We want to sell orthopaedic clinics an X-ray system made of two floor-standing robot arms. One holds the flat detector, the other the X-ray tube, and they move together round a patient who stands, sits or lies between them, for plain images and cone-beam CT. The rooms are ordinary ones and the ceilings carry nothing. The pair has to stand on a strip of floor 3.5 m by 0.65 m and weigh no more than 750 kg with both heads. We plan 60 systems a year.

Each arm needs six axes, 1.5 m of reach from its base axis to the wrist, and 40 kg on an ISO 9409-1-100-6-M8 flange, with the load's centre up to 150 mm in front and 100 mm to the side. No joint slower than 20°/s. For CT the heads go half a turn round the patient with the beam 900 mm up. The tube (150 kV, 18 kg), the collimator (9 kg) and the panel (430 x 430 field) are chosen. Supply is 400 V three-phase. Two 16 mm high-voltage cables run unbroken from the generator to IEC 60526 sockets on the tube. Everything comes up through the floor, and no cable may lie on it. If power fails nothing may drop, and staff must be able to free the patient. Gaps between moving covers stay under 8 mm or over 25 mm, so no finger gets caught. Everything is wiped with disinfectant daily.

Aim for $60,000 for both arms with covers, without tube, collimator, panel, generator and cabinets. We're a small machine builder: no money for steel moulds, two fitters, one 500 kg hoist.

**Design reasoning**

**What the 40 kg does to each joint**

The worst pose is the arm stretched level. I take 1,667 mm of reach: 100 from waist to shoulder, 750 of upper arm, and √(810² + 110²) = 817 from elbow to wrist. The flange is 137 beyond the wrist and the load's centre 150 beyond that, so the load hangs 1.85 m from the shoulder. Mass budget: upper arm 35 kg, elbow and forearm 40, wrist 15, moving covers 15.

A2: (40×1.85 + 35×0.4 + 40×0.95 + 15×1.57 + 15×0.8) × 9.81 ≈ 1,590 Nm. This joint sets the motor and reducer size.

**Choices that shape the arms**

| Question | Taken | Alternative | Why it loses |
|---|---|---|---|
| Handedness | two equal arms | mirrored pair | second patterns for turret, upper arm and elbow, each used 60 times a year instead of 120 |
| A1, A2 drives | hollow reducer, motor beside it | motor on the axis, solid 171:1 reducer | 14.3×171×0.85 = 2,080 Nm is enough, but the centre is blocked and the cables must loop outside |
| High-voltage cables past the elbow | free loop from upper arm to tube | inside the forearm | two 16 mm cables need 32 mm; the lined A4 bore is 29 |
| Large covers | vacuum-formed ABS | injection moulding | needs steel moulds |

**Torque, axis by axis**

A1 and A2 have the same drive but for the brake: a 3 kW motor, a 20:90 spur pair of module 2, and a 36.75:1 hollow cycloidal reducer. The ratio is 165:1. A3 has its motor on the axis, because its cables pass outside. A4 and A5 add a 24:40 toothed belt to a 120:1 strain wave gear, and A6 has a hollow motor and 160:1.

| Axis | Need, Nm | Motor through gearing, Nm | Reducer rating, Nm | Speed, °/s |
|---|---|---|---|---|
| A1 | 270 (260 kg m² to full speed in 0.5 s) | 700, as limited below | 1,635 | 30 |
| A2 | 1,590 | 2,010 | 1,720 at full speed, 2,010 at 15°/s | 25 |
| A3 | 690 | 1,046 | 1,090 | 30 |
| A4, A5 | 125 | 178 | 178, 205 | 45 |
| A6 | 39 | 90 | 87 | 60 |

A2 has only 8% in hand at full speed; while it speeds up it draws on its short-term peak of 2,940 Nm. The reducers' own bearings carry the links, helped at A5 by a ball bearing opposite; their tilting load is to be confirmed with the supplier.

**Structure between the reducers**

The upper arm is a closed aluminium box, about 173 x 85 at mid-length with 10 to 12 mm walls. A2's peak of 2,940 Nm puts 2,940,000 / 223,000 mm³ = 13 MPa into it. Sideways is harder. The harness needs the room at the elbow end, so a solid plate 20 thick, 30 at its buttress, joins beam and hub there. An A1 stop at the full peak of 2,940 Nm would put an estimated 129 MPa into that plate, against a yield of 165 once heat-treated to T6; this is to be tested. Above a patient that is too little in hand. A1 needs only 270 Nm, so its drive is limited to 5 Nm at the motor, and its brake has 5 Nm where A2's has 16. With the gears' friction a stop then takes 5×165/0.85 = 970 Nm. Its windings are left open when the drive is cut, since shorted ones brake as well. That leaves 129×970/2,940 = 43 MPa.

Screws carry torque by friction. At A2's output, nine M12 of grade 12.9 hold 9×84.3×660×0.15×0.075 = 5,630 Nm. A6 is tightest: six M6 hold 290 Nm against a peak of 229. Pilots centre each reducer in both of its neighbours. Its two dowels sit in radial slots, so they only clock it and cannot fight the pilots.

Seven M16 bonded anchors at 232 mm radius hold each 25.4 mm floor plate. A2's peak pulls on one with about 2,940 / (3.5×0.232) = 3.6 kN; each clinic's floor must be checked for that.

**Getting cables through moving joints**

Cables rise through the floor plate and the base into steel tubes of 52 mm bore on A1 and A2. Between them they stand in a free arch under the dome: 180° over the 1.05 m from the clamp behind the base is 171°/m of twist. A slotted star with a band grips them, so the twists of A1 and A2 stay apart. The arch holds the high-voltage cables to a 64 mm radius, four diameters. The dome has no room for more, so the cable must be bought for that.

At the elbow the harness winds like a clock spring round a 66 mm drum and crosses in a short hose. The wrist leads pass the hollow A4, and the A6 leads take A5 in flat spirals.

**Pieces, materials and processes**

| Pieces | Material | Process, and what it asks |
|---|---|---|
| Base, turret | ductile iron | sand cast, milled; at least 1.2° draft and 3 mm stock |
| Upper arm, elbow, fork, wrist, detector case | A356 | sand cast, milled |
| Floor plate | S235 | plasma-cut, drilled |
| Forearm tube, pulleys, end caps | 6061-T6 | turned |
| Cradle, saddles, straps, support arm, detector neck, rails | 6061-T6 | milled from plate, block or bar |
| Pinions, centre gears | 16MnCr5 | hobbed, case-hardened, bore ground |
| Cable tubes, pivot, tool flange | C45 | turned, nickel-plated |
| Brackets, motor plates | S235 | laser-cut, some bent |
| Collimator covers, flat panels | 5052-H32 | laser-cut, some bent |
| Cable liners | acetal | turned |
| Large covers | ABS, 3 mm, skirts 4 | vacuum-formed; 3° draft on the arm covers |
| Posts, clamps, gates, cowls | ABS | filament printed |

At 120 arms a year a wooden pattern pays where milling from solid would waste most of the block. Printing needs no tool for the many small plastic pieces. Motors, reducers, belts, seals, connectors, X-ray tube, collimator and panel are bought.

**Keeping fingers and patients safe**

Turret and elbow have flats 7 mm from the upper arm's cover, too narrow for a finger. The forearm's nose is rounded about A5. At its cheeks it stands at 110 mm radius against 137 at the flange, which leaves 27.

Every motor has a spring-applied brake. At A2, 16 Nm × 165 = 2,640 Nm holds the 1,590. At A3 13.7×171 = 2,340 holds 690, at A4 and A5 1.27×200 = 254 holds 125, and at A6 1×160 = 160 holds 39. A1's motor, whose brake is too weak for that, would fit there too, so it needs a label, which isn't in the model yet, and A2's brake is tested before a head goes on. A board in each side box releases the brakes from a plug-in pendant with an enabling switch and a key for each; a hoist takes the forearm's weight first.

If the mains fail, staff need neither. A battery unit in each cabinet feeds drives, brakes and controls, and the console's hold-to-run key moves the arm off the patient at 5°/s. Stretched level, A2 and A3 take (1,590+690)×0.087/0.85 = 233 W and the wrist 36 W; motor heat, drives, brakes and controls are estimated at 700 W. That makes 970 W an arm, so the unit gives 1.5 kW, for ten minutes.

**Assembly and service with one hoist**

1. Build both large drives into the turret, screw on the base, and lower this onto the anchored floor plate.
2. Fit the shoulder panels. Hoist on the upper arm, then the elbow with forearm and wrist, built on a bench; both already carry their inner shells.
3. Draw in the high-voltage cables from above, then the harness. Close the clamps and set the zeros with gauge pins.
4. Fit the heads and the remaining covers, then calibrate the arms against each other.

The dome hangs on a ball stud while its two screws go in. A hatch over the elbow opens the harness. Two inner shells are captive round the hubs and stay on in service.

**Check against the brief**

- Floor: met, 3.15 x 0.55 m of 3.5 x 0.65.
- Mass: met by estimate, 675 kg of 750.
- Reach: met, 1.67 m for 1.5.
- Payload: torque met by calculation, tightest at A2, where 1,590 of 1,720 Nm leaves 8% on budgeted masses. Its links must be weighed; if they are heavier, it must slow toward 20°/s, where its reducer takes about 1,840. The reducers' bearings and the upper arm's plate are to be tested. The tube head is estimated at 39 kg with its flange and must be weighed, and lightened if it passes 40.
- Speed: met, slowest 25°/s for 20.
- Standing, sitting and lying patients: not shown beyond the CT turn and one low pose; joint angles and clearances for plain images must be worked out for each.
- Half turn at 900 mm: met by calculation, 204°. Full-field CT wants 180° plus the 23° fan, so the turning centre lies midway between the arms; 100 mm nearer the tube's arm the geometry gives only 201°, with the detector arm's A5 at its limit of 110°. Here A5 ends at 102°. The detector's top hangs 209 below the wrist, and above it the forearm's underside comes down to 97 + 269×tan 12° = 154 below the wrist, which leaves about 54; this is to be checked on the first pair.
- Flange: met, six M8 on a 100 mm circle, pilot 63. Supply: met, 400 V three-phase. High-voltage sockets: met, two to IEC 60526, each on an unbroken 16 mm cable.
- No cable on the floor: met for the supply, which rises through the floor plate. The tube's free loop isn't shown to clear it: its 1.85 m can hang 0.9 m below its ends, and with the beam 620 mm up at the turning centre and tilted 12° the end on the head is at about 0.5 m. Its hang in low poses must be worked out and tested, and a retractor added if it touches.
- Power failure: nothing drops, by calculation. Freeing the patient is missed by the arms alone: the release board needs 24 V; its plug is reached only with the side box off; and a hoist must hold the forearm first. With the cabinets' battery units it is met by calculation, 970 W of 1,500 an arm, as staff run the arms slowly off the patient without pendant or hoist; this is to be tested before release. If a drive fails as well, only the release board is left.
- Finger gaps: missed in folded poses. At the joints covers keep at most 7 or at least 25 mm, but from about 100° of A5 a head can meet the forearm, near 80° of A3 the forearm can meet the dome, and only the controller can prevent it. There are no hard stops either; I traded them for range and simpler castings. So the encoders are safety-rated, and a safety controller in the cabinets watches the joint angles. It stops the arms before a gap falls to 25 mm, and at both ends of every axis too, as a hard stop on A2 or A3 would have to reach through both covers. The angles at which it must act are still to be worked out, from stopping distances measured on the first pair; release waits for them.
- Disinfectant: to be tested, above all on printed ABS, whose pores must be sealed first.
- Hoist: met, about 310 kg an arm of 500.
- Two fitters for 60 systems a year: open until the hours per arm are worked out.
- Cost: not costed, so the $60,000 is open; parts and labour must be priced before release. Equal arms, sand castings, formed covers and printed small pieces serve it, and no steel mould is needed.

design.py (build123d, millimetres) builds the pieces and their assembly, and ends with product, the parts list, where each made piece names the folder of its shop programs. Its other words: bodies: what moves as one, the first standing still; joins: how the copies of a body hold; joints: a tree, each at 0 in the pose drawn; couples: gears, screws, belts and cables; cables: drawn only; order: each copy with the way it comes from, and how far; show: about six seconds of the product at work; stands: false if it is held, hung or bolted down; mounted: what a wall, door or bench holds; yearly: how many are made in a year; spec: the ratings, loads, sizes and flows of such a product; drives: what moves each axis; tools: tool points with their payload. Part 1 of 5:

FILE: design.py
"""Twin-robot X-ray imaging system: two equal six-axis arms, one with the detector and one with the tube."""
from bisect import bisect
from collections import defaultdict
from functools import cache
from itertools import accumulate
from math import acos, asin, atan2, copysign, cos, degrees, dist, hypot, pi, radians, sin, sqrt, tan
from typing import NamedTuple

from build123d import *


# ---------------------------------------------------------------- axes
# In each link x is forward, y to the arm's left and z up.
BASE_SPACING = 2220
SHOULDER_X, SHOULDER_Z = 100, 470
UPPER_ARM = 750
ELBOW_RISE = 110
FOREARM = 810
WRIST = 137
NOSE_R = WRIST - 22  # at the seam; with their draft the forearm's cheeks leave a finger 27 of room to all that hangs from the flange
# A2 leans until the upper arm nears the swell of the shoulder panel.
RANGES = ((-180, 180), (-60, 100), (-155, 80), (-170, 170), (-110, 110), (-180, 180))  # A1 to A6
POSES = {"detector": (-6, -4, -2, 0, 96, 61), "tube": (-55, -14, 21, 0, 86, 89)}

# ---------------------------------------------------------------- cables that pass the joints
HARNESS_D, HV_D, LEAD_D, ENCODER_D = 16, 16, 10, 6
# diameter, and radius and angle of the lane in the A1 and A2 tubes
LANES = {"arm power": (HARNESS_D, 16, 180), "arm encoders": (LEAD_D, 19, -137), "detector": (LEAD_D, 19, -17),
         "anode": (HV_D, 16, 26), "cathode": (HV_D, 16, -60), "stator": (LEAD_D, 19, 69), "collimator": (LEAD_D, 19, -17),
         "A1 power": (LEAD_D, 19, 137), "A2 power": (LEAD_D, 19, 103), "A1 encoder": (ENCODER_D, 3.5, 180), "A2 encoder": (ENCODER_D, 3.5, 0)}
# y of the ways from the connector through the harness clamp; the lead of either head takes the same one
EXITS = {"arm encoders": -41, "detector": -29, "collimator": -29, "A1 encoder": -19, "arm power": -6, "A2 encoder": 7, "stator": 17, "A1 power": 29, "A2 power": 41}
# angles of the ways round the cable star
STAR_WAYS = {"anode": 31, "stator": 63, "A2 encoder": 85, "A2 power": 107, "A1 power": 133, "A1 encoder": 155,
             "arm power": -151, "arm encoders": -119, "cathode": -56, "collimator": -22, "detector": -22}
# x of the ways up the upper arm
WAYS = {"arm power": -36, "arm encoders": -21, "detector": -9, "anode": 36, "stator": 50, "collimator": 62, "cathode": 76}

# ---------------------------------------------------------------- standard parts
PITCH = {3: 0.5, 4: 0.7, 5: 0.8, 6: 1, 8: 1.25, 10: 1.5, 12: 1.75, 16: 2, 20: 2.5}
TAP_DRILL = {3: 2.5, 4: 3.3, 5: 4.2, 6: 5, 8: 6.8, 10: 8.5, 12: 10.2, 20: 17.5}
CLEARANCE = {3: 3.4, 4: 4.5, 5: 5.5, 6: 6.6, 8: 9, 10: 11, 12: 13.5, 16: 17.5, 20: 22}
COUNTERBORE = {4: 9, 5: 11, 6: 11, 8: 15, 10: 20, 12: 22, 20: 36}
CAP_HEAD = {3: (5.5, 2.5), 4: (7, 3), 5: (8.5, 4), 6: (10, 5), 8: (13, 6), 10: (16, 8), 12: (18, 10), 20: (30, 17)}  # ISO 4762: head, key
BUTTON_HEAD = {4: (7.6, 2.2, 2.5), 5: (9.5, 2.75, 3), 8: (14, 4.4, 5)}  # ISO 7380: head, height, key
SUNK_HEAD = {4: (8.96, 2.5)}  # ISO 10642: head, key
WASHER = {8: (8.4, 16, 1.6), 10: (10.5, 20, 2), 12: (13, 24, 2.5), 16: (17, 30, 3)}  # ISO 7089: bore, outside, thickness
SPACER = {3: (5.5, 4, 6), 4: (7, 8, 10), 5: (8, 8, 10), 8: (13, 12, 14)}  # across flats, stud, depth of thread
KEYS = {14: (5, 2), 19: (6, 2.5), 25: (5, 2), 45: (5, 2)}  # DIN 6885: width, height above the shaft; the two hollow shafts take a small key
DOWEL_L = {6: 16, 8: 20}  # ISO 2338
KEY_PLAY = 0.3
FIT = 0.04  # play of a pilot in its seat, and of a dowel between the flanks of its slot
RADIAL_PLAY = 1  # of that dowel along the slot
LEAD_IN = 0.5
DRAFT = 1.2  # of the sand castings
STOCK = 3  # on their machined faces
ABOVE = Align.CENTER, Align.CENTER, Align.MIN
CENTRE = ((0, 0),)
SIDE = Plane.ZX  # seen along the pitch axes: spots are (z, x), levels are y


def polar(r, *angles):
    return tuple((r * cos(radians(a)), r * sin(radians(a))) for a in angles)


def circle_of(count, d, first=0):
    return polar(d / 2, *(first + 360 * k / count for k in range(count)))


def corners(a, b, centre=(0, 0)):
    return tuple((centre[0] + i * a, centre[1] + j * b) for i in (-1, 1) for j in (-1, 1))


# ---------------------------------------------------------------- features
class Holes(NamedTuple):
    """Round features from one level of a plane to another: drill, flat (counterbore), sink (countersunk), ream, bore (seat), tap (blind) or thread (through)."""
    plane: Plane
    spots: tuple
    d: float
    start: float
    end: float
    kind: str = "drill"

    @property
    def way(self):
        return 1 if self.end > self.start else -1

    @property
    def pilot_end(self):
        return self.end + self.way * 2 * PITCH[self.d]


class Pocket(NamedTuple):
    """An outline that is cleared from one level of a plane down to another."""
    plane: Plane
    outline: Sketch
    start: float
    end: float


class Slot(Pocket):
    """A narrow pocket whose flanks fit a dowel."""


class Bolts(NamedTuple):
    """Screws whose heads bear at one level, and which enter their threads at another."""
    plane: Plane
    spots: tuple
    size: int
    length: int
    head: float
    face: float
    kind: str = "Screw"
    stud: int = 0  # the way in of a spacer, whose shoulder bears on the face itself

    @property
    def way(self):
        return self.stud or (1 if self.face > self.head else -1)

    def on(self, plane):
        return self._replace(plane=plane)

    def clear(self, end=None):
        return Holes(self.plane, self.spots, CLEARANCE[self.size], self.head, self.face if end is None else end)

    def sunk(self, start):
        return Holes(self.plane, self.spots, COUNTERBORE[self.size], start, self.head, "flat")

    def tapped(self, through=None):
        if through is not None:
            return Holes(self.plane, self.spots, self.size, self.face, through, "thread")
        return Holes(self.plane, self.spots, self.size, self.face, self.head + self.way * (self.length + 1.6 * PITCH[self.size]), "tap")


def studs(plane, spots, size, face, way):
    """Hexagon spacers that stand on a face."""
    return Bolts(plane, spots, size, SPACER[size][1], face, face, "Spacer", way)


def patch(a0, a1, b0, b1, r=0):
    """A rectangle between two limits each way, with corners of radius r."""
    with BuildSketch() as outline:
        with Locations(((a0 + a1) / 2, (b0 + b1) / 2)):
            Rectangle(abs(a1 - a0), abs(b1 - b0))
        if r:
            fillet(outline.vertices(), r)
    return outline.sketch


def discs(d, spots=CENTRE):
    with BuildSketch() as outline:
        with Locations(*spots):
            Circle(d / 2)
    return outline.sketch


def slotted(hole, toward=(0, 0)):
    """A dowel's hole, drawn out toward the pilot or the other dowel that locates the piece, so that this dowel only clocks it."""
    (x, y), = hole.spots
    with BuildSketch() as outline:
        with Locations((x, y)):
            SlotCenterToCenter(RADIAL_PLAY, hole.d + FIT, rotation=degrees(atan2(y - toward[1], x - toward[0])))
    return Slot(hole.plane, outline.sketch, hole.start, hole.end)


def flats(across, sides=6):
    with BuildSketch() as outline:
        RegularPolygon(across / 2, sides, major_radius=False, rotation=180 / sides)
    return outline.sketch


def rod(plane, d, start, end, spots=CENTRE, end_d=None, mode=Mode.ADD):
    """Cylinders or cones from one level of a plane to another."""
    low, high = (d, end_d or d) if end > start else (end_d or d, d)
    with Locations(plane.offset(min(start, end))), Locations(*spots):
        if low == high:
            Cylinder(low / 2, abs(end - start), align=ABOVE, mode=mode)
        else:
            Cone(low / 2, high / 2, abs(end - start), align=ABOVE, mode=mode)


def drawn(plane, outline, start, end, taper=0):
    """The solids of an outline drawn from one level of a plane to another, narrowing by its draft."""
    faces = [plane.offset(start).location * (face if face.normal_at().Z * (end - start) > 0 else -face) for face in outline.faces()]
    way = plane.z_dir * (end - start)
    return [Solid.extrude_taper(face, way, taper) if taper else Solid.extrude(face, way) for face in faces]


def prism(plane, outline, start, end, taper=0, mode=Mode.ADD):
    add(drawn(plane, outline, start, end, taper), mode=mode)


def drafted(plane, outline, parting, low, high, mode=Mode.ADD):
    """An outline on a casting's parting, drawn out to both sides with draft."""
    add(Part() + drawn(plane, outline, parting, low, DRAFT) + drawn(plane, outline, parting, high, DRAFT), mode=mode)


def machine(*features):
    """Cuts pockets and holes into the part that is being built."""
    for cut in features:
        if isinstance(cut, Pocket):
            prism(*cut, mode=Mode.SUBTRACT)
            continue
        if cut.kind == "sink":
            rod(cut.plane, 2 * cut.d + 1, cut.start - cut.way / 2, cut.start + cut.way * cut.d / 2, cut.spots, cut.d, Mode.SUBTRACT)
        rod(cut.plane, cut.d, cut.start, cut.end, cut.spots, mode=Mode.SUBTRACT)
        if cut.kind == "tap":
            rod(cut.plane, TAP_DRILL[cut.d], cut.end, cut.pilot_end, cut.spots, mode=Mode.SUBTRACT)
        if cut.kind == "bore":
            rod(cut.plane, cut.d + 2 * LEAD_IN, cut.start, cut.start + cut.way * LEAD_IN, cut.spots, cut.d, Mode.SUBTRACT)


def profile(*points):
    """A half section (r, z); a third number chamfers that corner."""
    line = []
    for before, (r, z, *chamfered), after in zip(points[-1:] + points[:-1], points, points[1:] + points[:1]):
        for other in (before, after) if chamfered else ():
            t = chamfered[0] / dist((r, z), other[:2])
            line.append((r + (other[0] - r) * t, z + (other[1] - z) * t))
        line += [] if chamfered else [(r, z)]
    return tuple(line)


def spin(section, mode=Mode.ADD):
    """Revolves a half section about z."""
    revolve(Face(Wire.make_polygon([(r, 0, z) for r, z in section])), Axis.Z, mode=mode)


def two_rounds(r0, r1, apart):
    """The outline drawn tight round two circles, the second one further along x."""
    slope = degrees(acos((r0 - r1) / apart))
    with BuildSketch() as outline:
        with BuildLine():
            near = CenterArc((0, 0), r0, slope, 360 - 2 * slope)
            far = CenterArc((apart, 0), r1, -slope, 2 * slope)
            Line(near @ 1, far @ 0)
            Line(far @ 1, near @ 0)
        make_face()
    return outline.sketch


def polygon(points, r=0):
    """An outline through corners, rounded by r."""
    face = Face(Wire.make_polygon(points))
    return Sketch([face.fillet_2d(r, face.vertices()) if r else face])


# ---------------------------------------------------------------- sculpted bodies
def smooth(rows, at):
    """The row at a station, on curves that pass through the given rows and never overshoot them."""
    k = min(max(bisect([r[0] for r in rows], at) - 1, 0), len(rows) - 2)
    step = rows[k + 1][0] - rows[k][0]
    t = (at - rows[k][0]) / step
    row = [at]
    for c in range(1, len(rows[0])):
        before, here, after = ((rows[i + 1][c] - rows[i][c]) / (rows[i + 1][0] - rows[i][0])
                               for i in (max(k - 1, 0), k, min(k + 1, len(rows) - 2)))
        p, q = (2 * r * here / (r + here) if r * here > 0 else 0 for r in (before, after))
        row.append(rows[k][c] + step * t * (p * (1 - t) ** 2 + here * t * (3 - 2 * t) + q * t * (t - 1)))
    return row


def evenly(points, count):
    """So many points at even steps along a line of points."""
    run = [0, *accumulate(dist(a, b) for a, b in zip(points, points[1:]))]
    picked = []
    for k in range(count):
        s = run[-1] * k / (count - 1)
        i = min(bisect(run, s), len(run) - 1) - 1
        t = (s - run[i]) / (run[i + 1] - run[i] or 1)
        picked.append(tuple(a + (b - a) * t for a, b in zip(points[i], points[i + 1])))
    return picked


def lesser(a, b, blend):
    """The smaller of two sizes, with a round blend where they cross."""
    h = max(blend - abs(a - b), 0) / blend
    return min(a, b) - blend * h ** 3 / 6


def fade(value, start, end):
    """Rises gently from 0 at start to 1 at end."""
    t = min(max((value - start) / (end - start), 0), 1)
    return t * t * (3 - 2 * t)


class Skin(NamedTuple):
    """A cover's outer shape, along x or z, parted at y = seam.

    A row is (along, across from, across to, y from, y to, fullness right of the seam, fullness left of it, lean).
    start and end are (depth, fullness across, fullness in y) of a round end, or None for an open one.
    relief gives y where creases, flats and scoops shape the sides.
    sweep is the radius about the origin to which the corners of the far end are rounded.
    """
    axis: str
    rows: tuple
    seam: float
    start: tuple
    end: tuple
    relief: object
    rings: int
    points: int
    sweep: int = 0


WALL = 3  # of the formed covers
SPOT_FACE = 0.6  # depth of the seats of their screws
SEAM_GAP = 0.6  # each side of a seam
FORM_DRAFT = tan(radians(3))
OVERRUN = 12  # each half runs so far past its seam before it is trimmed


def closing(end):
    """Stations (depth, share of the width, share of the height) over a round end."""
    if not end:
        return []
    depth, across, high = end
    first = asin(0.08 ** (across / 2))
    turns = (first + (pi / 2 - first) * (k / 60) ** 2 for k in range(60))
    return [((1 - cos(t) ** (2 / across)) * depth, sin(t) ** (2 / across), sin(t) ** (2 / high)) for t in turns]


@cache
def net(skin, side):
    """Sections of points on the half of a skin that lies to one side of its seam."""
    first, last = skin.rows[0][0], skin.rows[-1][0]
    low, high = first + (skin.start or (0,))[0], last - (skin.end or (0,))[0]
    stations = [(first + d, a, b) for d, a, b in closing(skin.start)]
    stations += [(low + (high - low) * k / 140, 1, 1) for k in range(141)]
    stations += [(last - d, a, b) for d, a, b in reversed(closing(skin.end))]
    sections = []
    for along, narrow, thin in stations:
        _, a0, a1, y0, y1, n0, n1, lean = smooth(skin.rows, along)
        n, half, crest = n1 if side > 0 else n0, (a1 - a0) / 2 * narrow, abs((y1 if side > 0 else y0) - skin.seam) * thin
        arch = [(cos(t), sin(t)) for t in (pi * k / 120 for k in range(121))]
        arch = [(c / (r := (abs(c) ** n + abs(s) ** n) ** (1 / n)), crest * s / r) for c, s in arch]
        inward = FORM_DRAFT * (fade(along, first + 200, first) - fade(along, last - 200, last))
        section = []
        for share, h in [(1, -OVERRUN), *arch, (-1, -OVERRUN)]:
            off = share * (half - FORM_DRAFT * h / (1 + (h / (max(crest, 60) * (n - 1.7))) ** 2))
            point = along + lean * off + inward * h, (a0 + a1) / 2 + off, skin.seam + side * h
            if skin.sweep and along > 0:
                out = hypot(*point[:2])
                shrink = 1 - (1 - lesser(out, skin.sweep - 1.5 * FORM_DRAFT * h, 12) / out) * fade(narrow, 0.08, 0.2)
                point = point[0] * shrink, point[1] * shrink, point[2]
            section.append((*point[:2], skin.relief(*point)) if h > 1 else point)
        sections.append(evenly(section, skin.points))
    lines = (evenly(line, skin.rings) for line in zip(*sections))
    return [[Vector(s, y, a) if skin.axis == "x" else Vector(a, y, s) for s, a, y in section] for section in zip(*lines)]


@cache
def sculpt(skin, side, inset=0):
    """One half of a skin as a solid, or the room that is left inside a wall of that thickness."""
    grid, hand = net(skin, side), side * (1 if skin.axis == "x" else -1)
    wires = []
    for i, section in enumerate(grid):
        square = (section[len(section) // 2] - section[0]).cross(section[0] - section[-1]).normalized() * hand
        points = []
        for j, point in enumerate(section):
            onward = section[min(j + 1, len(section) - 1)] - section[max(j - 1, 0)]
            if 0 < i < len(grid) - 1:
                inward = onward.cross(grid[i + 1][j] - grid[i - 1][j]) * hand
            else:
                inward = square * (-1 if i else 1) if (skin.end if i else skin.start) else onward.cross(square) * hand
            points.append(point + inward.normalized() * inset)
        wires.append(Wire([Edge.make_spline(points, parameters=list(range(len(points)))), Edge.make_line(points[-1], points[0])]))
    return Solid.make_loft(wires)


def trim(*planes):
    """Keeps what lies in front of each plane."""
    for plane in planes:
        split(bisect_by=plane, keep=Keep.TOP)


def limit(way, level):
    """A plane that keeps what lies beyond a level, along one axis or against it."""
    return Plane(Vector(*map(abs, way)) * level, z_dir=way)


@cache
def formed(skin, side, *limits):
    """A half shell as it comes off the forming tool, trimmed at its seam and its open ends."""
    with BuildPart() as shell:
        add(sculpt(skin, side))
        trim(limit((0, side, 0), skin.seam + side * SEAM_GAP), *(limit(*one) for one in limits))
        add(sculpt(skin, side, WALL), mode=Mode.SUBTRACT)
    return shell.part


# ---------------------------------------------------------------- skins
JOINT_SIDE = -114  # the flats of turret and elbow that face the upper arm
UPPER_SEAM, UPPER_INNER, UPPER_OUTER = -188, -121, -262  # 7 from the flats, too narrow for a finger
FOREARM_SIDE = 110
SCOOP_R, SCOOP_RISE = 146, 2.6
TURRET_RIM_Z = 248
ROLL_SEAM_X = 385  # where the forearm's shells meet the elbow's


def turret_relief(z, x, y):
    """The scoop in which the upper arm leans, and the V crease in the dome."""
    if y > 0:
        crease = 332 + 0.5 * hypot(x - 10, 12)
        return y + 9 * fade(z, crease + 10, crease - 10) * fade(z, 255, 325) * fade(abs(x - 10), 230, 120)
    lean = degrees(atan2(x - SHOULDER_X, z - SHOULDER_Z)) % 360
    past = max(RANGES[1][1] + 90 - lean, lean - RANGES[1][0] - 270, 0)
    out = hypot(x - SHOULDER_X, z - SHOULDER_Z) * cos(radians(past)) - SCOOP_R
    return -lesser(-y, -JOINT_SIDE - SCOOP_RISE * lesser(-out, 0, 22), 40)


def upper_relief(z, x, y):
    """The flat toward turret and elbow, and the crowned face between two bevels."""
    if y > UPPER_SEAM:
        return lesser(y, UPPER_INNER, 10)
    crown = -UPPER_OUTER - max(abs(x - 14) - 18, 0) ** 2 / 900 - 18 * fade(z, 590, 900) - 8 * fade(z, 190, -140)
    return -lesser(-y, crown, 10)


def elbow_relief(x, z, y):
    """The flat toward the upper arm, and the bulge over the A3 motor, which rises in two creases."""
    if y < 0:
        return -lesser(-y, -JOINT_SIDE, 14)
    top, bottom = 92 + 0.04 * x, -48 + 0.42 * x
    steps = sum(fade(z + inward, top + 11, top - 11) * fade(x - 0.3 * z - inward, -134, -110) for inward in (0, 40))
    return y + 8 * steps * fade(z, bottom - 50, bottom + 5) * fade(x, 340, 60) * fade(y, 40, 100)


def forearm_relief(x, z, y):
    """The flats on both cheeks."""
    return lesser(abs(y), FOREARM_SIDE, 5) * (1 if y > 0 else -1)


TURRET_SKIN = Skin("z", (
    (222, -261, 261, -260, 260, 2, 2, 0),
    (262, -260, 261, -259, 259, 2, 2, 0),
    (350, -249, 261, -253, 251, 2.05, 2.05, 0),
    (450, -226, 262, -243, 240, 2.2, 2.2, 0),
    (540, -192, 262, -236, 226, 2.35, 2.3, 0),
    (655, -125, 258, -228, 208, 2.5, 2.3, 0),
), 0, None, (185, 2.45, 2.7), turret_relief, 56, 52)
UPPER_SKIN = Skin("z", (
    (-131, -130, 130, -280, -109, 3, 5, 0),
    (0, -130, 130, -280, -109, 3, 5, 0),
    (200, -106, 132, -284, -109, 3, 5, 0),
    (450, -88, 128, -284, -109, 3, 5, 0),
    (750, -104, 104, -272, -109, 3, 5, 0),
    (856, -106, 106, -266, -109, 3, 5, 0),
), UPPER_SEAM, (130, 2, 3.4), (105, 2, 3), upper_relief, 68, 36)
ELBOW_SKIN = Skin("x", (
    (-200, 8, 214, -130, 112, 4, 3.2, 0.36),
    (-130, -40, 218, -138, 124, 4.5, 3.4, 0.22),
    (-40, -117, 218, -140, 132, 5, 3.4, 0.06),
    (30, -126, 217, -140, 132, 5, 3.4, 0),
    (150, -72, 213, -136, 122, 4.5, 3, 0),
    (260, -4, 208, -110, 106, 3, 2.6, 0),
    (335, 15, 204, -96, 95, 2.15, 2.1, 0),
    (378, 17, 203, -93, 93, 2, 2, 0),
    (404, 17, 203, -93, 93, 2, 2, 0),
), 0, (36, 3, 3), None, elbow_relief, 56, 48)
FOREARM_SKIN = Skin("x", (
    (-445, -93, 93, -93, 93, 2, 2, 0),
    (-418, -93, 93, -93, 93, 2, 2, 0),
    (-350, -93, 93, -102, 102, 2.4, 2.4, 0),
    (-270, -94, 94, -116, 116, 3, 3, 0),
    (-140, -95, 95, -117, 117, 3.4, 3.4, 0),
    (0, -100, 98, -117, 117, 3.6, 3.6, -0.07),
    (106, -94, 100, -114, 114, 3.5, 3.5, -0.22),
), 0, None, (50, 2.7, 3), forearm_relief, 50, 34, NOSE_R)


# ---------------------------------------------------------------- screws, spacers and other standard parts
@cache
def make_screw(size, length):
    head, key = CAP_HEAD[size]
    with BuildPart() as screw:
        spin(profile((0, -length), (size / 2, -length, min(0.6, size / 10)), (size / 2, 0), (head / 2, 0), (head / 2, size, size / 10), (0, size)))
        prism(Plane.XY, flats(key), size, size * 0.45, mode=Mode.SUBTRACT)
    return screw.part


@cache
def make_button_screw(size, length):
    head, high, key = BUTTON_HEAD[size]
    with BuildPart() as screw:
        with BuildSketch(Plane.XZ):
            with BuildLine():
                Polyline((0.2 * head, high), (0, high), (0, -length), (0.4 * size, -length), (size / 2, 0.1 * size - length), (size / 2, 0), (head / 2, 0), (head / 2, 0.15 * high))
                RadiusArc((0.2 * head, high), (head / 2, 0.15 * high), 0.6 * head)
            make_face()
        revolve(axis=Axis.Z)
        prism(Plane.XY, flats(key), high, high * 0.35, mode=Mode.SUBTRACT)
    return screw.part


def make_sunk_screw(size, length):
    head, key = SUNK_HEAD[size]
    with BuildPart() as screw:
        spin(profile((0, -length), (size / 2, -length, size / 10), (size / 2, (size - head) / 2), (head / 2, 0), (0, 0)))
        prism(Plane.XY, flats(key), 0, -0.4 * size, mode=Mode.SUBTRACT)
    return screw.part


def make_set_screw(size, length):
    with BuildPart() as screw:
        spin(profile((0, -length), (size / 2, -length, size / 8), (size / 2, 0), (0, 0)))
        prism(Plane.XY, flats(size / 2), 0, -0.4 * length, mode=Mode.SUBTRACT)
    return screw.part


def make_dowel(d, length):
    with BuildPart() as dowel:
        spin(profile((0, 0), (d / 2, 0, d / 10), (d / 2, length, d / 10), (0, length)))
    return dowel.part


def make_spacer(size, length):
    """Hexagon spacer, with a stud at its foot and a thread in its top."""
    across, stud, depth = SPACER[size]
    with BuildPart() as spacer:
        prism(Plane.XY, flats(across), 0, length)
        rod(Plane.XY, size, 0, -stud)
        rod(Plane.XY, size, length, length - depth, mode=Mode.SUBTRACT)
    return spacer.part


def make_nut(size, across, high):
    with BuildPart() as nut:
        spin(profile((size / 2, 0), (across / 2, 0), (across, across / 2), (across, high + 1), (size / 2, high + 1)))
        prism(Plane.XY, flats(across), 0, high, mode=Mode.INTERSECT)
    return nut.part


BALL_D, BALL_Z, SOCKET_THREAD, SOCKET_L, SOCKET_LIP = 8, 9, 12, 12, 2


def make_ball_stud():
    """DIN 71803 form C; its collar bears on z = 0."""
    with BuildPart() as stud:
        rod(Plane.XY, 5, -8, 0)
        prism(Plane.XY, flats(7), 0, 2)
        rod(Plane.XY, 4, 2, BALL_Z)
        with Locations((0, 0, BALL_Z)):
            Sphere(BALL_D / 2)
    return stud.part


def make_ball_socket():
    """A post bears on its lip at z = 0, and the ball snaps in behind its throat."""
    r, end, throat = SOCKET_THREAD / 2, SOCKET_LIP + SOCKET_L, BALL_D / 2 - 0.5
    with BuildPart() as socket_:
        spin(profile((4.6, 0), (9, 0), (9, SOCKET_LIP), (r, SOCKET_LIP), (r, end, LEAD_IN), (4.2, end), (4.2, BALL_Z - 1), (throat, BALL_Z - 1.9), (throat, 5.5), (4.6, 2.5)))
    return socket_.part


def socket_seats(plane, spots, start, foot, d=22):
    """Spot faces and threads for ball sockets whose lips end at the level foot."""
    way = copysign(1, foot - start)
    seat = foot + way * SOCKET_LIP
    return Holes(plane, spots, d, start, seat, "flat"), Holes(plane, spots, SOCKET_THREAD, seat, seat + way * (SOCKET_L + 3), "tap")


def make_ring(bore, outside, width):
    with BuildPart() as ring:
        spin(profile((bore / 2, 0), (outside / 2, 0), (outside / 2, width), (bore / 2, width)))
    return ring.part


def make_insert():
    with BuildPart() as insert:
        spin(profile((2.5, 0), (2.5, -8), (3, -8), (3, 0)))
    return insert.part


class ORing(NamedTuple):
    """It lies in a step at the mouth of a bore, where a flange squeezes it by a fifth."""
    bore: int
    cord: float

    @property
    def depth(self):
        return 0.8 * self.cord

    @property
    def step(self):
        return round(self.bore + 2.56 * self.cord, 1)

    def seat(self, plane, face, end, spots=CENTRE):
        floor = face + copysign(self.depth, end - face)
        return Holes(plane, spots, self.step, face, floor, "bore"), Holes(plane, spots, self.bore, floor, end, "bore")


def make_o_ring(size):
    with BuildPart() as ring:
        Torus((size.bore + size.cord) / 2, size.cord / 2)
    return ring.part


def make_grommet(bore, hole, wall, slant):
    """Its groove takes a wall from z = 0 to z = -wall; the ribs of its slanted bore lock into the hose's corrugations."""
    lip = hole / 2 + 6
    with BuildPart() as grommet:
        spin(profile((0, 5), (0, -wall - 3), (lip - 2, -wall - 3), (lip - 2, -wall), (hole / 2, -wall), (hole / 2, 0), (lip, 0), (lip, 5, 3)))
        rod(Plane((0, 0, 0), z_dir=slant), bore, -hole, hole, mode=Mode.SUBTRACT)
    return grommet.part


CLAMP_W, CLAMP_H, CLAMP_GRIP = 14, 22, 0.6


def make_clamp(ways, screws, high=CLAMP_H):
    """A bridge along y that presses cables, (y, diameter) for each, onto the face z = 0"""
    with BuildPart() as clamp:
        prism(Plane.XY, patch(-CLAMP_W / 2, CLAMP_W / 2, min(screws) - 8, max(screws) + 8, 3), 0, high)
        for y, d in ways:
            prism(Plane.YZ, patch(y - d / 2, y + d / 2, -d, d - CLAMP_GRIP, d / 2 - 0.5), -CLAMP_W, CLAMP_W, mode=Mode.SUBTRACT)
        rod(Plane.XY, CLEARANCE[5], 0, high, [(0, y) for y in screws], mode=Mode.SUBTRACT)
    return clamp.part


CLIP_BORE, CLIP_W, CLIP_T, CLIP_REACH = 11, 12, 1.5, 13
CLIP_RISE = CLIP_BORE / 2 + CLIP_T


def make_lead_clip():
    """DIN 3016 form D, rubber-lined; its screw stands on the origin and the leads run along y"""
    middle = ((CLIP_RISE, CLIP_REACH),)
    with BuildPart() as clip:
        prism(Plane.XY, discs(CLIP_W) + patch(0, CLIP_REACH + 2, -CLIP_W / 2, CLIP_W / 2) - discs(5.3), 0, CLIP_T)
        rod(SIDE, 2 * CLIP_RISE - 0.2, -CLIP_W / 2 - 1, CLIP_W / 2 + 1, middle)
        rod(SIDE, CLIP_BORE - CLAMP_GRIP, -CLIP_W, CLIP_W, middle, mode=Mode.SUBTRACT)
    return clip.part


def hoist_threads(plane, spots, start, seat, end, kind="thread"):
    """Spot faces and threads for M12 swivel hoist rings, each good for 500 kg at any angle"""
    return Holes(plane, spots, 36, start, seat, "flat"), Holes(plane, spots, 12, seat, end, kind)


def make_plug_block(length, width, high, ears):
    """A bought box with two ears 4 thick for M4 screws."""
    with BuildPart() as block:
        prism(Plane.XY, patch(-length / 2, length / 2, -width / 2, width / 2, 4), 0, high)
        prism(Plane.XY, patch(-7, 7, -ears / 2 - 6, ears / 2 + 6, 3), 0, 4)
        rod(Plane.XY, CLEARANCE[4], 0, 4, ((0, -ears / 2), (0, ears / 2)), mode=Mode.SUBTRACT)
    return block.part


# ---------------------------------------------------------------- servo motors
class Motor(NamedTuple):
    """The flange's face is z = 0 and the shaft points down."""
    frame: int
    pilot: int
    pilot_h: int
    circle: int
    screw: int
    flange: int
    stator: int
    brake: int
    encoder: int
    shaft: int
    shaft_l: int
    plug: int
    hollow: int = 0

    @property
    def body(self):
        return flats(self.frame - 2, 8)

    @property
    def length(self):
        return self.stator + self.brake + self.encoder

    @property
    def plugs(self):
        """Mouths of the power and encoder sockets."""
        return [(self.frame / 2 + self.plug * 0.62, 0, z) for z in (self.stator - self.plug, self.stator + self.brake + self.encoder / 2)]

    def bolts(self, plane, face, length):
        return Bolts(plane, circle_of(4, self.circle, 45), self.screw, length, face + self.flange, face)


LARGE = Motor(130, 110, 5, 145, 8, 12, 139, 38, 28, 19, 37, 26)
MEDIUM = Motor(130, 110, 5, 145, 8, 12, 101, 36, 26, 19, 44, 24)
SMALL = Motor(60, 50, 3, 70, 4, 7, 66, 28, 20, 14, 30, 16)
HOLLOW = Motor(60, 50, 3, 70, 4, 7, 36, 14, 12, 25, 22, 12, 20)
SHAFT_SHOULDER = -7  # of the large motor
SHAFT_END_THREAD = 16


def socket(motor, mouth):
    x, _, z = mouth
    prism(Plane.YZ, patch(-motor.plug / 2, motor.plug / 2, z - motor.plug / 2, z + motor.plug / 2, 3), 0.3 * motor.frame, x)


def make_stator(motor):
    with BuildPart() as stator:
        Box(motor.frame, motor.frame, motor.flange, align=ABOVE)
        rod(Plane.XY, motor.circle + 2.4 * motor.screw, 0, motor.flange, mode=Mode.INTERSECT)
        prism(Plane.XY, motor.body, motor.flange, motor.stator)
        rod(Plane.XY, motor.pilot - FIT, 0, -motor.pilot_h)
        socket(motor, motor.plugs[0])
        rod(Plane.XY, motor.shaft + 6.1, -motor.pilot_h, motor.stator, mode=Mode.SUBTRACT)
        rod(Plane.XY, motor.frame * 0.55 + 1, motor.flange + 4, motor.stator, mode=Mode.SUBTRACT)
        machine(motor.bolts(Plane.XY, 0, 0).clear())
    return stator.part


def make_rotor(motor):
    wide, proud = KEYS[motor.shaft]
    shaft, journal, magnets = (motor.shaft - 0.02) / 2, motor.shaft / 2 + 3, motor.frame * 0.275
    shoulder = SHAFT_SHOULDER if motor is LARGE else -motor.pilot_h
    disc = motor.stator + motor.brake / 2
    with BuildPart() as rotor:
        spin(profile((0, -motor.shaft_l), (shaft, -motor.shaft_l, LEAD_IN), (shaft, shoulder), (journal, shoulder), (journal, motor.flange + 4.2),
                     (magnets, motor.flange + 4.2), (magnets, motor.stator - 0.2), (journal, motor.stator - 0.2), (journal, disc + motor.brake / 2 + 8), (0, disc + motor.brake / 2 + 8)))
        prism(Plane.YZ, patch(-wide / 2 + 0.02, wide / 2 - 0.02, 1.5 - motor.shaft_l, shoulder - 3, 2), 0, motor.shaft / 2 + proud)
        if motor is LARGE:
            rod(Plane.XY, 6, -motor.shaft_l, SHAFT_END_THREAD - motor.shaft_l, mode=Mode.SUBTRACT)
        if motor.hollow:
            rod(Plane.XY, motor.hollow, -motor.shaft_l, motor.length, mode=Mode.SUBTRACT)
    return rotor.part


def make_brake(motor):
    with BuildPart() as brake:
        prism(Plane.XY, motor.body, motor.stator, motor.stator + motor.brake)
        rod(Plane.XY, motor.shaft + 6.1, motor.stator, motor.stator + motor.brake, mode=Mode.SUBTRACT)
    return brake.part


def make_encoder(motor):
    foot, r = motor.stator + motor.brake, min(0.42 * motor.frame, 45)
    with BuildPart() as encoder:
        spin(profile((motor.shaft / 2 + 3.5, foot), (r, foot), (r, foot + motor.encoder, 2),
                     (0, foot + motor.encoder), (0, foot + 9), (motor.shaft / 2 + 3.5, foot + 9)))
        socket(motor, motor.plugs[1])
        if motor.hollow:
            rod(Plane.XY, motor.hollow, foot, motor.length, mode=Mode.SUBTRACT)
    return encoder.part


def feather_key(shaft, start, end):
    wide, proud = KEYS[shaft]
    prism(Plane.YZ, patch(0.02 - wide / 2, wide / 2 - 0.02, start, end, 2), shaft / 2 - proud, shaft / 2 + proud)


def keyed_bore(shaft, start, end):
    wide, proud = KEYS[shaft]
    rod(Plane.XY, shaft, start, end, mode=Mode.SUBTRACT)
    prism(Plane.XY, patch(0, shaft / 2 + proud + KEY_PLAY, -wide / 2, wide / 2), start, end, mode=Mode.SUBTRACT)


# ---------------------------------------------------------------- reducers
class Reducer(NamedTuple):
    """The output's face is z = 0 and the input lies above it. The case's flange bears on its housing at the level seat."""
    output: int
    nose: int
    body: int
    flange: int
    seat: int
    length: int
    shaft: int
    hollow: int
    case_bolts: Bolts
    output_bolts: Bolts
    pin: int
    case_pin: int  # angles on the two bolt circles
    output_pin: int
    gauges: tuple

    def case_dowel(self, plane, way=1):
        """The dowel's place in the housing, or with way -1 its hole in the case."""
        return self.gauge(plane, self.seat, self.seat + way * (DOWEL_L[self.pin] / 2 + 1), self.case_pin)

    def output_dowel(self, plane, way=-1):
        """The dowel's place in the driven link, or with way 1 its hole in the output."""
        return Holes(plane, polar(hypot(*self.output_bolts.spots[0]), self.output_pin), self.pin, 0, way * (DOWEL_L[self.pin] / 2 + 1), "ream")

    def gauge(self, plane, start, end, *angles):
        """A hole for the gauge pin that sets the axis's zero; the pin goes through housing and case into the driven link."""
        return Holes(plane, polar(hypot(*self.case_bolts.spots[0]), *(angles or self.gauges)), self.pin, start, end, "ream")


WAIST_GAUGE, SHOULDER_GAUGE, SHOULDER_MASTER = 288, 252, 60  # A2 is mastered at a lean of 60 degrees, A5 at 90, the others at 0
BIG = Reducer(190, 16, 200, 250, 52, 76, 72, 62,
              Bolts(Plane.XY, circle_of(10, 228, 18), 10, 40, 30, 52), Bolts(Plane.XY, circle_of(9, 150), 12, 45, -25, 0), 8, 108, 20, (WAIST_GAUGE, SHOULDER_GAUGE))
MID = Reducer(140, 16, 160, 190, 50, 74, 32, 0,
              Bolts(Plane.XY, circle_of(12, 175, 15), 8, 35, 30, 50), Bolts(Plane.XY, circle_of(9, 102), 10, 40, -25, 0), 6, 0, 20, (180,))
ROLL = Reducer(112, 14, 118, 147, 30, 48, 45, 36,
               Bolts(Plane.XY, circle_of(8, 133, 22.5), 6, 25, 16, 30), Bolts(Plane.XY, circle_of(8, 98, 22.5), 6, 20, -10, 0), 6, 180, 0, (270,))
BEND = Reducer(100, 12, 126, 150, 24, 44, 20, 0,
               Bolts(Plane.XY, circle_of(8, 138, 22.5), 5, 20, 13, 24), Bolts(Plane.XY, polar(43, -22, 0, 22, 158, 180, 202), 6, 20, -10.5, 0), 6, 0, 90, (270,))
TWIST = Reducer(80, 6, 86, 112, 24, 34, 32, 20,
                Bolts(Plane.XY, circle_of(6, 99, 0), 5, 22, 12, 24), Bolts(Plane.XY, circle_of(6, 48), 6, 16, -8, 0), 6, 330, 30, ())
PILOT_H = 3  # how far an output stands in its recess
BIG_MOTOR_Z, MID_MOTOR_Z, TWIST_MOTOR_Z = 125, 96, 38
GUIDE_D, GUIDE_BORE, GUIDE_TOP = 19, 17, TWIST_MOTOR_Z + HOLLOW.length  # the A6 output carries a tube through the motor
MOTOR_RING, BIG_RING, MID_RING, TUBE_RING = ORing(LARGE.pilot, 2.5), ORing(BIG.body, 2.5), ORing(MID.body, 1.5), ORing(BIG.shaft, 1.5)
GEAR_Z, GEAR_W, GEAR_BORE = 88, 16, 70
GEAR_BOLTS = Bolts(Plane.XY, circle_of(4, 85, 45), 6, 20, GEAR_Z + 9.5, GEAR_Z)
TUBE_BOLTS = Bolts(Plane.XY, circle_of(3, 85, 60), 4, 12, 5, 9)
TUBE_RECESS = 96  # in the output; it centres the cable tube's flange, so that the tube runs true in its lip seal
PANEL_SPACER_R = 114
PANEL_SPACERS = studs(Plane.XY, polar(PANEL_SPACER_R, 36, 144, 216, 324), 5, BIG.case_bolts.head, 1)
TWIST_MOTOR_BOLTS = HOLLOW.bolts(Plane.XY, TWIST_MOTOR_Z, 12)
ROLL_PULLEY_Z, BEND_PULLEY_Z = 66, 46  # where the teeth begin
CASE_THREADS = {BIG: [PANEL_SPACERS.tapped()], TWIST: [TWIST_MOTOR_BOLTS.tapped()]}
OUTPUT_THREADS = {BIG: [TUBE_BOLTS.tapped()]}


def make_case(unit):
    inner, back = unit.body / 2 - 6, unit.length - 5
    with BuildPart() as case:
        spin(profile((inner, unit.nose), (unit.body / 2 - FIT / 2, unit.nose), (unit.body / 2 - FIT / 2, unit.case_bolts.head), (unit.flange / 2, unit.case_bolts.head),
                     (unit.flange / 2, unit.seat), (unit.body / 2 - FIT / 2, unit.seat), (unit.body / 2 - FIT / 2, unit.length, LEAD_IN),
                     (50.05 if unit is BIG else unit.shaft / 2 + 0.05, unit.length), (50.05 if unit is BIG else unit.shaft / 2 + 0.05, back), (inner, back)))
        if unit is TWIST:
            with Locations((0, 0, unit.length)):
                Box(HOLLOW.frame, HOLLOW.frame, TWIST_MOTOR_Z - unit.length, align=ABOVE)
            rod(Plane.XY, HOLLOW.pilot, TWIST_MOTOR_Z, TWIST_MOTOR_Z - 4, mode=Mode.SUBTRACT)
        machine(unit.case_bolts.clear(), unit.case_dowel(Plane.XY, -1), *CASE_THREADS.get(unit, ()),
                *(unit.gauge(Plane.XY, unit.seat, unit.case_bolts.head, angle)._replace(d=unit.pin + 1) for angle in unit.gauges))
    return case.part


def make_output(unit):
    inner, bore = unit.body / 2 - 6.05, unit.shaft / 2 + 0.05
    foot = {BIG: [(bore, TUBE_BOLTS.face), (TUBE_RECESS / 2, TUBE_BOLTS.face), (TUBE_RECESS / 2, 0)], ROLL: [(bore, 0)],
            TWIST: [(bore, 12), (GUIDE_D / 2, 12), (GUIDE_D / 2, GUIDE_TOP), (GUIDE_BORE / 2, GUIDE_TOP, LEAD_IN), (GUIDE_BORE / 2, 0, 1)]}.get(unit, [(bore, 12), (0, 12), (0, 0)])
    with BuildPart() as output:
        spin(profile(*foot, (unit.output / 2 - FIT / 2, 0, LEAD_IN), (unit.output / 2 - FIT / 2, unit.nose - 0.1), (inner, unit.nose - 0.1),
                     (inner, unit.length - 5.1), (bore + 4, unit.length - 5.1), (bore + 4, unit.length - 10), (bore, unit.length - 10)))
        if unit is BIG:
            rod(Plane.XY, TUBE_RING.step, TUBE_BOLTS.face, TUBE_BOLTS.face + TUBE_RING.depth, mode=Mode.SUBTRACT)
        machine(unit.output_bolts.tapped(), unit.output_dowel(Plane.XY, 1), *OUTPUT_THREADS.get(unit, ()))
    return output.part


def make_input(unit):
    """The centre shaft, sun gear or wave generator that the motor turns."""
    r, bore = unit.shaft / 2, unit.hollow / 2
    with BuildPart() as shaft:
        if unit is BIG:
            spin(profile((bore, 20), (r, 20), (r, unit.length - 5), (50, unit.length - 5), (50, GEAR_Z), (GEAR_BORE / 2 - FIT / 2, GEAR_Z),
                         (GEAR_BORE / 2 - FIT / 2, GEAR_Z + 5, LEAD_IN), (bore, GEAR_Z + 5)))
            machine(GEAR_BOLTS.tapped())
        elif unit is ROLL:
            shoulder = ROLL_PULLEY_Z - PULLEY_RIM
            spin(profile((bore, 2, 1), (r - 0.01, 2), (r - 0.01, shoulder - 4), (r + 2.5, shoulder - 4), (r + 2.5, shoulder), (r - 0.01, shoulder),
                         (r - 0.01, ROLL_PULLEY_Z + 13, LEAD_IN), (bore, ROLL_PULLEY_Z + 13, 1)))
            feather_key(unit.shaft, shoulder + 1, ROLL_PULLEY_Z + 12)
        elif unit is BEND:
            spin(profile((0, 12.1), (r, 12.1), (r, BEND_PULLEY_Z), (6.99, BEND_PULLEY_Z), (6.99, BEND_PULLEY_Z + 13, LEAD_IN), (0, BEND_PULLEY_Z + 13)))
            feather_key(SMALL.shaft, BEND_PULLEY_Z + 1, BEND_PULLEY_Z + 12)
        else:
            motor, face = (MEDIUM, MID_MOTOR_Z) if unit is MID else (HOLLOW, TWIST_MOTOR_Z)
            rod(Plane.XY, unit.shaft, 12.1, face - 6)
            rod(Plane.XY, unit.shaft + 8, unit.length - 9.9, unit.length - 5.1)
            keyed_bore(motor.shaft, face - 6, face - motor.shaft_l - 1)
            if unit.hollow:
                rod(Plane.XY, unit.hollow, 0, face, mode=Mode.SUBTRACT)
    return shaft.part


# ---------------------------------------------------------------- first stage of A1 and A2
MODULE, PINION_TEETH, GEAR_TEETH, BACKLASH = 2, 20, 90, 0.1
GEAR_CENTRES = MODULE * (PINION_TEETH + GEAR_TEETH) / 2
BIG_RATIO = 36.75
PINION_TIP, PINION_W, PINION_HUB = -LARGE.shaft_l - 0.5, 18, 34
END_WASHER_D, END_WASHER_T = 26, 3.04
END_SCREW = Bolts(Plane.XY, CENTRE, 6, 16, PINION_TIP - END_WASHER_T, -LARGE.shaft_l)


def pinion_section(bore=LARGE.shaft):
    tip = MODULE * (PINION_TEETH + 2) / 2
    return profile((bore / 2, PINION_TIP, LEAD_IN), (tip, PINION_TIP), (tip, PINION_TIP + PINION_W), (PINION_HUB / 2, PINION_TIP + PINION_W),
                   (PINION_HUB / 2, SHAFT_SHOULDER, LEAD_IN), (bore / 2, SHAFT_SHOULDER, LEAD_IN))


def gear_section(bore=GEAR_BORE):
    tip = MODULE * (GEAR_TEETH + 2) / 2
    return profile((bore / 2, GEAR_Z, LEAD_IN), (tip, GEAR_Z), (tip, GEAR_Z + GEAR_W), (bore / 2, GEAR_Z + GEAR_W, LEAD_IN))


def tooth_gaps(teeth):
    """The gaps of a hobbed involute wheel, 20 degrees, the first one on +x."""
    pitch = MODULE * teeth / 2
    base, root, tip = pitch * cos(radians(20)), pitch - 1.25 * MODULE, pitch + MODULE + 0.3
    involute = lambda r: tan(acos(min(base / r, 1))) - acos(min(base / r, 1))
    flank = lambda r: polar(r, degrees((pi * MODULE / 2 + BACKLASH) / (2 * pitch) + involute(r) - involute(pitch)))[0]
    foot = root + 0.45 * MODULE
    side = [flank(foot + (tip - foot) * k / 4) for k in range(5)]
    other = [(x, -y) for x, y in side]
    heel, knee = (root, 0.2 * side[0][1]), (root + 0.2 * (side[0][0] - root), 0.7 * side[0][1])
    with BuildSketch() as gap:
        with BuildLine():
            Spline(*side)
            Line(side[-1], other[-1])
            Spline(*other)
            ThreePointArc(other[0], (knee[0], -knee[1]), (heel[0], -heel[1]))
            Line((heel[0], -heel[1]), heel)
            ThreePointArc(heel, knee, side[0])
        make_face()
    return Sketch([Rot(0, 0, 360 * k / teeth) * gap.face() for k in range(teeth)])


def make_pinion():
    with BuildPart() as pinion:
        spin(pinion_section())
        prism(Plane.XY, tooth_gaps(PINION_TEETH), PINION_TIP, PINION_TIP + PINION_W, mode=Mode.SUBTRACT)
        keyed_bore(LARGE.shaft, PINION_TIP, SHAFT_SHOULDER)
    return pinion.part


GEAR_HOLES = (GEAR_BOLTS.clear(), GEAR_BOLTS.sunk(GEAR_Z + GEAR_W))


def make_centre_gear():
    with BuildPart() as gear:
        spin(gear_section())
        prism(Plane.XY, tooth_gaps(GEAR_TEETH), GEAR_Z, GEAR_Z + GEAR_W, mode=Mode.SUBTRACT)
        machine(*GEAR_HOLES)
    return gear.part


def make_end_washer():
    return make_ring(CLEARANCE[6], END_WASHER_D, END_WASHER_T)


TUBE_D, TUBE_BORE, TUBE_END = 58, 52, BIG_MOTOR_Z + 3
SEAL_D, SEAL_W, CHAMBER_Z = 72, 8, 107  # lip seal 58 x 72 x 8
TUBE_PILOT = TUBE_RECESS - 2 * FIT  # with room for its nickel
CABLE_TUBE = profile((TUBE_BORE / 2, TUBE_BOLTS.head, 1), (TUBE_PILOT / 2, TUBE_BOLTS.head, LEAD_IN), (TUBE_PILOT / 2, TUBE_BOLTS.face, LEAD_IN), (TUBE_D / 2, TUBE_BOLTS.face),
                     (TUBE_D / 2, TUBE_END, 1), (TUBE_BORE / 2, TUBE_END, 1))


def make_cable_tube():
    with BuildPart() as tube:
        spin(CABLE_TUBE)
        machine(TUBE_BOLTS.clear())
    return tube.part

def make_tube_bush():
    """Keeps the cables off the steel at each end of a cable tube; its lip lies on z = 0."""
    r = TUBE_BORE / 2
    with BuildPart() as bush:
        spin(profile((r - 1.5, 3, 2), (r + 2.5, 3, LEAD_IN), (r + 2.5, 0), (r + 0.2, 0), (r + 0.2, -10, LEAD_IN), (r - 1.5, -10, LEAD_IN)))
    return bush.part


def make_lip_seal():
    with BuildPart() as seal:
        spin(profile((TUBE_D / 2, 0), (TUBE_D / 2 + 2, 0), (TUBE_D / 2 + 2.5, SEAL_W - 2), (SEAL_D / 2 - 1.5, SEAL_W - 2), (SEAL_D / 2 - 1.5, 0),
                     (SEAL_D / 2, 0), (SEAL_D / 2, SEAL_W), (TUBE_D / 2 + 1, SEAL_W), (TUBE_D / 2, 2)))
    return seal.part


# ---------------------------------------------------------------- belt stages of A4 and A5: HTD 5M, 9 wide
BELT_PITCH, BELT_W, BELT_BACK = 5, 9, 1.7
MOTOR_TEETH, DRIVEN_TEETH = 24, 40
GROOVE_R, GROOVE_DEPTH, GROOVE_FLARE, TIP_R = 1.56, 2.16, 7, 0.48  # the HTD 5M groove
PULLEY_W, PULLEY_RIM = 11, 2.5
ROLL_CENTRES, BEND_CENTRES = 68.8, 194.6  # belts 300 and 550 long
SET_SCREW_L = 5


def pulley_r(teeth):
    return round(BELT_PITCH * teeth / pi - 1.14, 2) / 2


def pulley_section(teeth, bore):
    r = pulley_r(teeth)
    return profile((bore / 2, -PULLEY_RIM, 0.3), (r + 2.5, -PULLEY_RIM, 0.3), (r + 2.5, 0, 0.3), (r, 0), (r, PULLEY_W), (bore / 2, PULLEY_W, 0.3))


def pulley_screws(teeth, bore):
    """Set screws that go in through two opposite grooves."""
    return [Holes(SIDE, ((PULLEY_W / 2, 0),), 3, way * pulley_r(teeth), way * (bore / 2 - 1), "thread") for way in (1, -1)]


def groove_side(teeth):
    """One side of the groove on +x: the centres of its root and of its tip's rounding, both ends of its flank, and where it meets the rim."""
    r = pulley_r(teeth)
    flank, across = (Vector(way) for way in polar(1, GROOVE_FLARE, GROOVE_FLARE + 90))
    root = Vector(r - GROOVE_DEPTH + GROOVE_R, 0)
    foot = root + across * (GROOVE_R + TIP_R)
    tip = foot + flank * (sqrt((r - TIP_R) ** 2 - foot.dot(across) ** 2) - foot.dot(flank))
    return [(p.X, p.Y) for p in (root, tip, root + across * GROOVE_R, tip - across * TIP_R, tip.normalized() * r)]


def pulley_grooves(teeth):
    _, _, *left = groove_side(teeth)
    right, r = [(x, -y) for x, y in left], pulley_r(teeth)
    with BuildSketch() as groove:
        with BuildLine():
            ThreePointArc(left[0], (r - GROOVE_DEPTH, 0), right[0])
            for (low, high, rim), way in ((left, -1), (right, 1)):
                Line(low, high)
                RadiusArc(high, rim, way * TIP_R)
            Polyline(left[2], (r + 1, left[2][1]), (r + 1, right[2][1]), right[2])
        make_face()
    return Sketch([Rot(0, 0, 360 * k / teeth) * groove.face() for k in range(teeth)])


def make_pulley(teeth, bore):
    with BuildPart() as pulley:
        spin(pulley_section(teeth, bore))
        prism(Plane.XY, pulley_grooves(teeth), 0, PULLEY_W, mode=Mode.SUBTRACT)
        keyed_bore(bore, -PULLEY_RIM, PULLEY_W)
        machine(*pulley_screws(teeth, bore))
    return pulley.part


def make_motor_pulley():
    return make_pulley(MOTOR_TEETH, SMALL.shaft)


def make_roll_pulley():
    return make_pulley(DRIVEN_TEETH, ROLL.shaft)


def make_bend_pulley():
    return make_pulley(DRIVEN_TEETH, SMALL.shaft)


def make_belt(centres):
    """The belt's back; its teeth lie in the grooves"""
    large, small = pulley_r(DRIVEN_TEETH), pulley_r(MOTOR_TEETH)
    with BuildPart() as belt:
        prism(Plane.XY, two_rounds(large + BELT_BACK, small + BELT_BACK, centres) - two_rounds(large, small, centres), 1, 1 + BELT_W)
    return belt.part


# ---------------------------------------------------------------- base
PLATE_T, PLATE_R, TAIL_X, TAIL_W = 25.4, 262, -440, 150
BASE_R, BASE_FLANGE_Z, WAIST_Z = 250, PLATE_T + 30, 150
WAIST = Plane((0, 0, WAIST_Z), x_dir=(-1, 0, 0), z_dir=(0, 0, 1))
# Seven M16 bonded anchors, each in a notch of the base; the peak of A2 pulls on one with 3.6 kN
ANCHORS = Holes(Plane.XY, polar(232, 0, 45, 90, 135, 225, 270, 315), CLEARANCE[16], PLATE_T, 0)
ANCHOR_TOP, ANCHOR_NUT = 50, (16, 24, 14.8)  # ISO 4032
BASE_BOLTS = Bolts(Plane.XY, circle_of(8, 460, 22.5), 20, 50, BASE_FLANGE_Z, PLATE_T)
DOWEL_ANGLE, DOWEL_PLAY = 78, 2  # the base takes one dowel in a hole, and the other in a slot that points at it
BASE_DOWELS = Holes(Plane.XY, circle_of(2, 464, DOWEL_ANGLE), 12, BASE_FLANGE_Z + STOCK, 0, "ream")
SKIRT_SPACER_L = 180
SKIRT_SPACERS = studs(Plane.XY, polar(238, 34, 146, 214, 326), 8, BASE_FLANGE_Z, -1)
BASE_HOISTS = polar(228, 57, 123, 237, 303)  # a sling of four legs lowers the waist level onto its dowels; the bare floor plate is lifted by its M20 threads
TUNNEL_W, TUNNEL_Z = 52, 108  # the cables' way out of the base
BRACKET_T, BRACKET_BEND_R, BRACKET_W, BRACKET_X, BRACKET_H = 4.76, 5, 130, -305, 195  # its upright props the side box's top
BRACKET_Z = PLATE_T + BRACKET_T
BRACKET_BOLTS = Bolts(Plane.XY, ((-425, -118), (-425, 14), (-330, -118), (-330, 118)), 6, 12, BRACKET_Z, PLATE_T)
LUG_L, LUG_T = 18, 1
EARTH_BOLT = Bolts(Plane.XY, ((-328, -72),), 6, 16, BRACKET_Z + LUG_T, PLATE_T)
HV_WAYS, HV_GAP, HV_HOLE_X, HV_WINDOW_Z = (12, -12), 28, (-376, -294), 80  # the high-voltage cables pass unbroken, with room for their plugs
FLOOR_HOLE = patch(-414, -342, -100, -10, 15) + patch(*HV_HOLE_X, -HV_GAP, HV_GAP, 10)  # the supply comes up through the floor
FLOOR_CLAMP_X, FLOOR_CLAMP_Y, HARNESS_Z = -282, (-54, 54), 92  # the high-voltage cables lie under the floor clamp, and all others on it
FLOOR_CLAMP_BOLTS = Bolts(Plane.XY, tuple((FLOOR_CLAMP_X, y) for y in FLOOR_CLAMP_Y), 5, 100, HARNESS_Z + CLAMP_H, PLATE_T)
PLATE_HOLES = (ANCHORS, BASE_BOLTS.tapped(0), BASE_DOWELS._replace(start=PLATE_T), BRACKET_BOLTS.tapped(), EARTH_BOLT.tapped(), FLOOR_CLAMP_BOLTS.tapped())
BASE_GAUGE = BIG.gauge(WAIST, 5, -7, WAIST_GAUGE)


def plate_outline():
    with BuildSketch() as outline:
        Circle(PLATE_R)
        add(patch(TAIL_X, 0, -TAIL_W, TAIL_W, 30))
        add(FLOOR_HOLE, mode=Mode.SUBTRACT)
    return outline.sketch


def make_floor_plate():
    with BuildPart() as plate:
        prism(Plane.XY, plate_outline(), 0, PLATE_T)
        machine(*PLATE_HOLES)
    return plate.part


def make_anchor_rod():
    """What stands above the floor; 125 more are bonded into the concrete"""
    r = ANCHOR_NUT[0] / 2
    with BuildPart() as anchor:
        spin(profile((0, 0), (r, 0), (r, ANCHOR_TOP, 1.5), (0, ANCHOR_TOP)))
    return anchor.part


BASE_FOOT = PLATE_T - STOCK - 1


def tunnel(wall):
    wide, top = TUNNEL_W + wall, TUNNEL_Z + wall
    return polygon(((-wide - 2, BASE_FOOT - 30), (wide + 2, BASE_FOOT - 30), (wide - 2, top), (2 - wide, top)), 12 + wall)


def base_pattern():
    """A bell on a notched flange, drawn upward from its foot."""
    top, flange = WAIST_Z + 5 + STOCK, BASE_FLANGE_Z + STOCK
    with BuildPart() as pattern:
        spin(((0, BASE_FOOT), (BASE_R + 1, BASE_FOOT), (BASE_R + 1, flange), (186, flange), (116, top), (0, top)))
        fillet(pattern.edges().filter_by(GeomType.CIRCLE).filter_by(lambda e: abs(e.radius - 186) < 0.1), 10)
        prism(Plane.YZ, tunnel(12), -100, -BASE_R - 5)
        rod(WAIST, 28, -18, top - WAIST_Z, BASE_GAUGE.spots, 24)
        rod(Plane.XY, 2 * BASE_R, BASE_FOOT, top, end_d=2 * BASE_R - 8, mode=Mode.INTERSECT)
        rod(Plane.XY, 52, BASE_FOOT, flange + 1, ANCHORS.spots, 54, Mode.SUBTRACT)
    return pattern.part


def base_core():
    """The bell's inside and the cable tunnel, with a print under the one and at the mouth of the other."""
    with BuildPart() as core:
        prism(Plane.YZ, tunnel(0), -60, -BASE_R - 40)
        rod(Plane.XY, 2 * BASE_R + 60, BASE_FOOT, WAIST_Z, end_d=2 * BASE_R + 50, mode=Mode.INTERSECT)
        spin(((0, BASE_FOOT - 30), (186, BASE_FOOT - 30), (188, BASE_FOOT), (104, WAIST_Z - 28), (0, WAIST_Z - 28)))
    return core.part


def base_casting():
    return base_pattern() - base_core()


def dowel_slot():
    with BuildSketch() as outline:
        with Locations(BASE_DOWELS.spots[1]):
            SlotCenterToCenter(DOWEL_PLAY, BASE_DOWELS.d, rotation=DOWEL_ANGLE)
    return outline.sketch


BASE_SOLE = Pocket(Plane.XY, discs(2 * BASE_R + 20), BASE_FOOT, PLATE_T)
BASE_CUTS = (
    BASE_SOLE, Pocket(Plane.XY, discs(184), WAIST_Z - 29, WAIST_Z + BIG.output_bolts.head),
    Pocket(Plane.XY, discs(260), WAIST_Z + 5 + STOCK, WAIST_Z + 5),
    Holes(WAIST, CENTRE, BIG.output, 5, 0, "bore"),
    Holes(WAIST, CENTRE, 64, 0, BIG.output_bolts.head, "bore"),
    Holes(WAIST, BIG.output_bolts.spots, CLEARANCE[12], 0, BIG.output_bolts.head), slotted(BIG.output_dowel(WAIST)), BASE_GAUGE,
    BASE_BOLTS.sunk(BASE_FLANGE_Z + 6), BASE_BOLTS.clear(), BASE_DOWELS._replace(spots=BASE_DOWELS.spots[:1], end=PLATE_T), Pocket(Plane.XY, dowel_slot(), PLATE_T, PLATE_T + 20),
    Holes(Plane.XY, SKIRT_SPACERS.spots, 18, BASE_FLANGE_Z + 4, BASE_FLANGE_Z, "flat"), SKIRT_SPACERS.tapped(),
    *hoist_threads(Plane.XY, BASE_HOISTS, BASE_FLANGE_Z + 4, BASE_FLANGE_Z, BASE_FLANGE_Z - 22, "tap"),
)


def make_base():
    with BuildPart() as base:
        add(base_casting())
        machine(*BASE_CUTS)
    return base.part


# ---------------------------------------------------------------- skirt, ring and side box
SKIRT_R, SKIRT_FOOT, SKIRT_WALL, SKIRT_DRAFT, SKIRT_EDGE = 274, 20, 4, 1.3, 12
LEDGE_Z = BASE_FLANGE_Z + SKIRT_SPACER_L
SKIRT_TOP = LEDGE_Z + SKIRT_WALL
RING_T, RING_R, RING_INNER = 6, 263, 222
RING_SCREWS = Bolts(Plane.XY, SKIRT_SPACERS.spots, 8, 20, SKIRT_TOP + RING_T, LEDGE_Z, "Button screw")  # on washers, tightened to 2 N m only


def skirt_form(inset=0, foot=SKIRT_FOOT):
    slope = tan(radians(SKIRT_DRAFT))
    with BuildPart() as form:
        rod(Plane.XY, 2 * (SKIRT_R - inset - (foot - SKIRT_FOOT) * slope), foot, SKIRT_TOP - inset, end_d=2 * (SKIRT_R - inset - (SKIRT_TOP - inset - SKIRT_FOOT) * slope))
        fillet(form.edges().filter_by(GeomType.CIRCLE).sort_by(Axis.Z)[-1], SKIRT_EDGE - inset)
    return form.part


def skirt_cuts(side):
    """The opening for the turret, the holes in the ledge, and the notches for the cables and the plate's tail."""
    return (Pocket(Plane.XY, discs(2 * RING_INNER - 10), SKIRT_TOP + 1, LEDGE_Z - 1),
            Holes(Plane.XY, tuple(p for p in RING_SCREWS.spots if p[1] * side > 0), CLEARANCE[8], SKIRT_TOP, LEDGE_Z),
            Pocket(Plane.XY, patch(-SKIRT_R - 20, -190, -TAIL_W - 4, TAIL_W + 4, 10), SKIRT_FOOT - 1, PLATE_T + 3),
            Pocket(Plane.XY, patch(-SKIRT_R - 20, -240, -TUNNEL_W - 8, TUNNEL_W + 8, 10), PLATE_T + 3, TUNNEL_Z + 2))


def skirt_blank(side):
    with BuildPart() as blank:
        add(skirt_form())
        add(skirt_form(SKIRT_WALL), mode=Mode.SUBTRACT)
        trim(limit((0, side, 0), side * 0.3))
    return blank.part
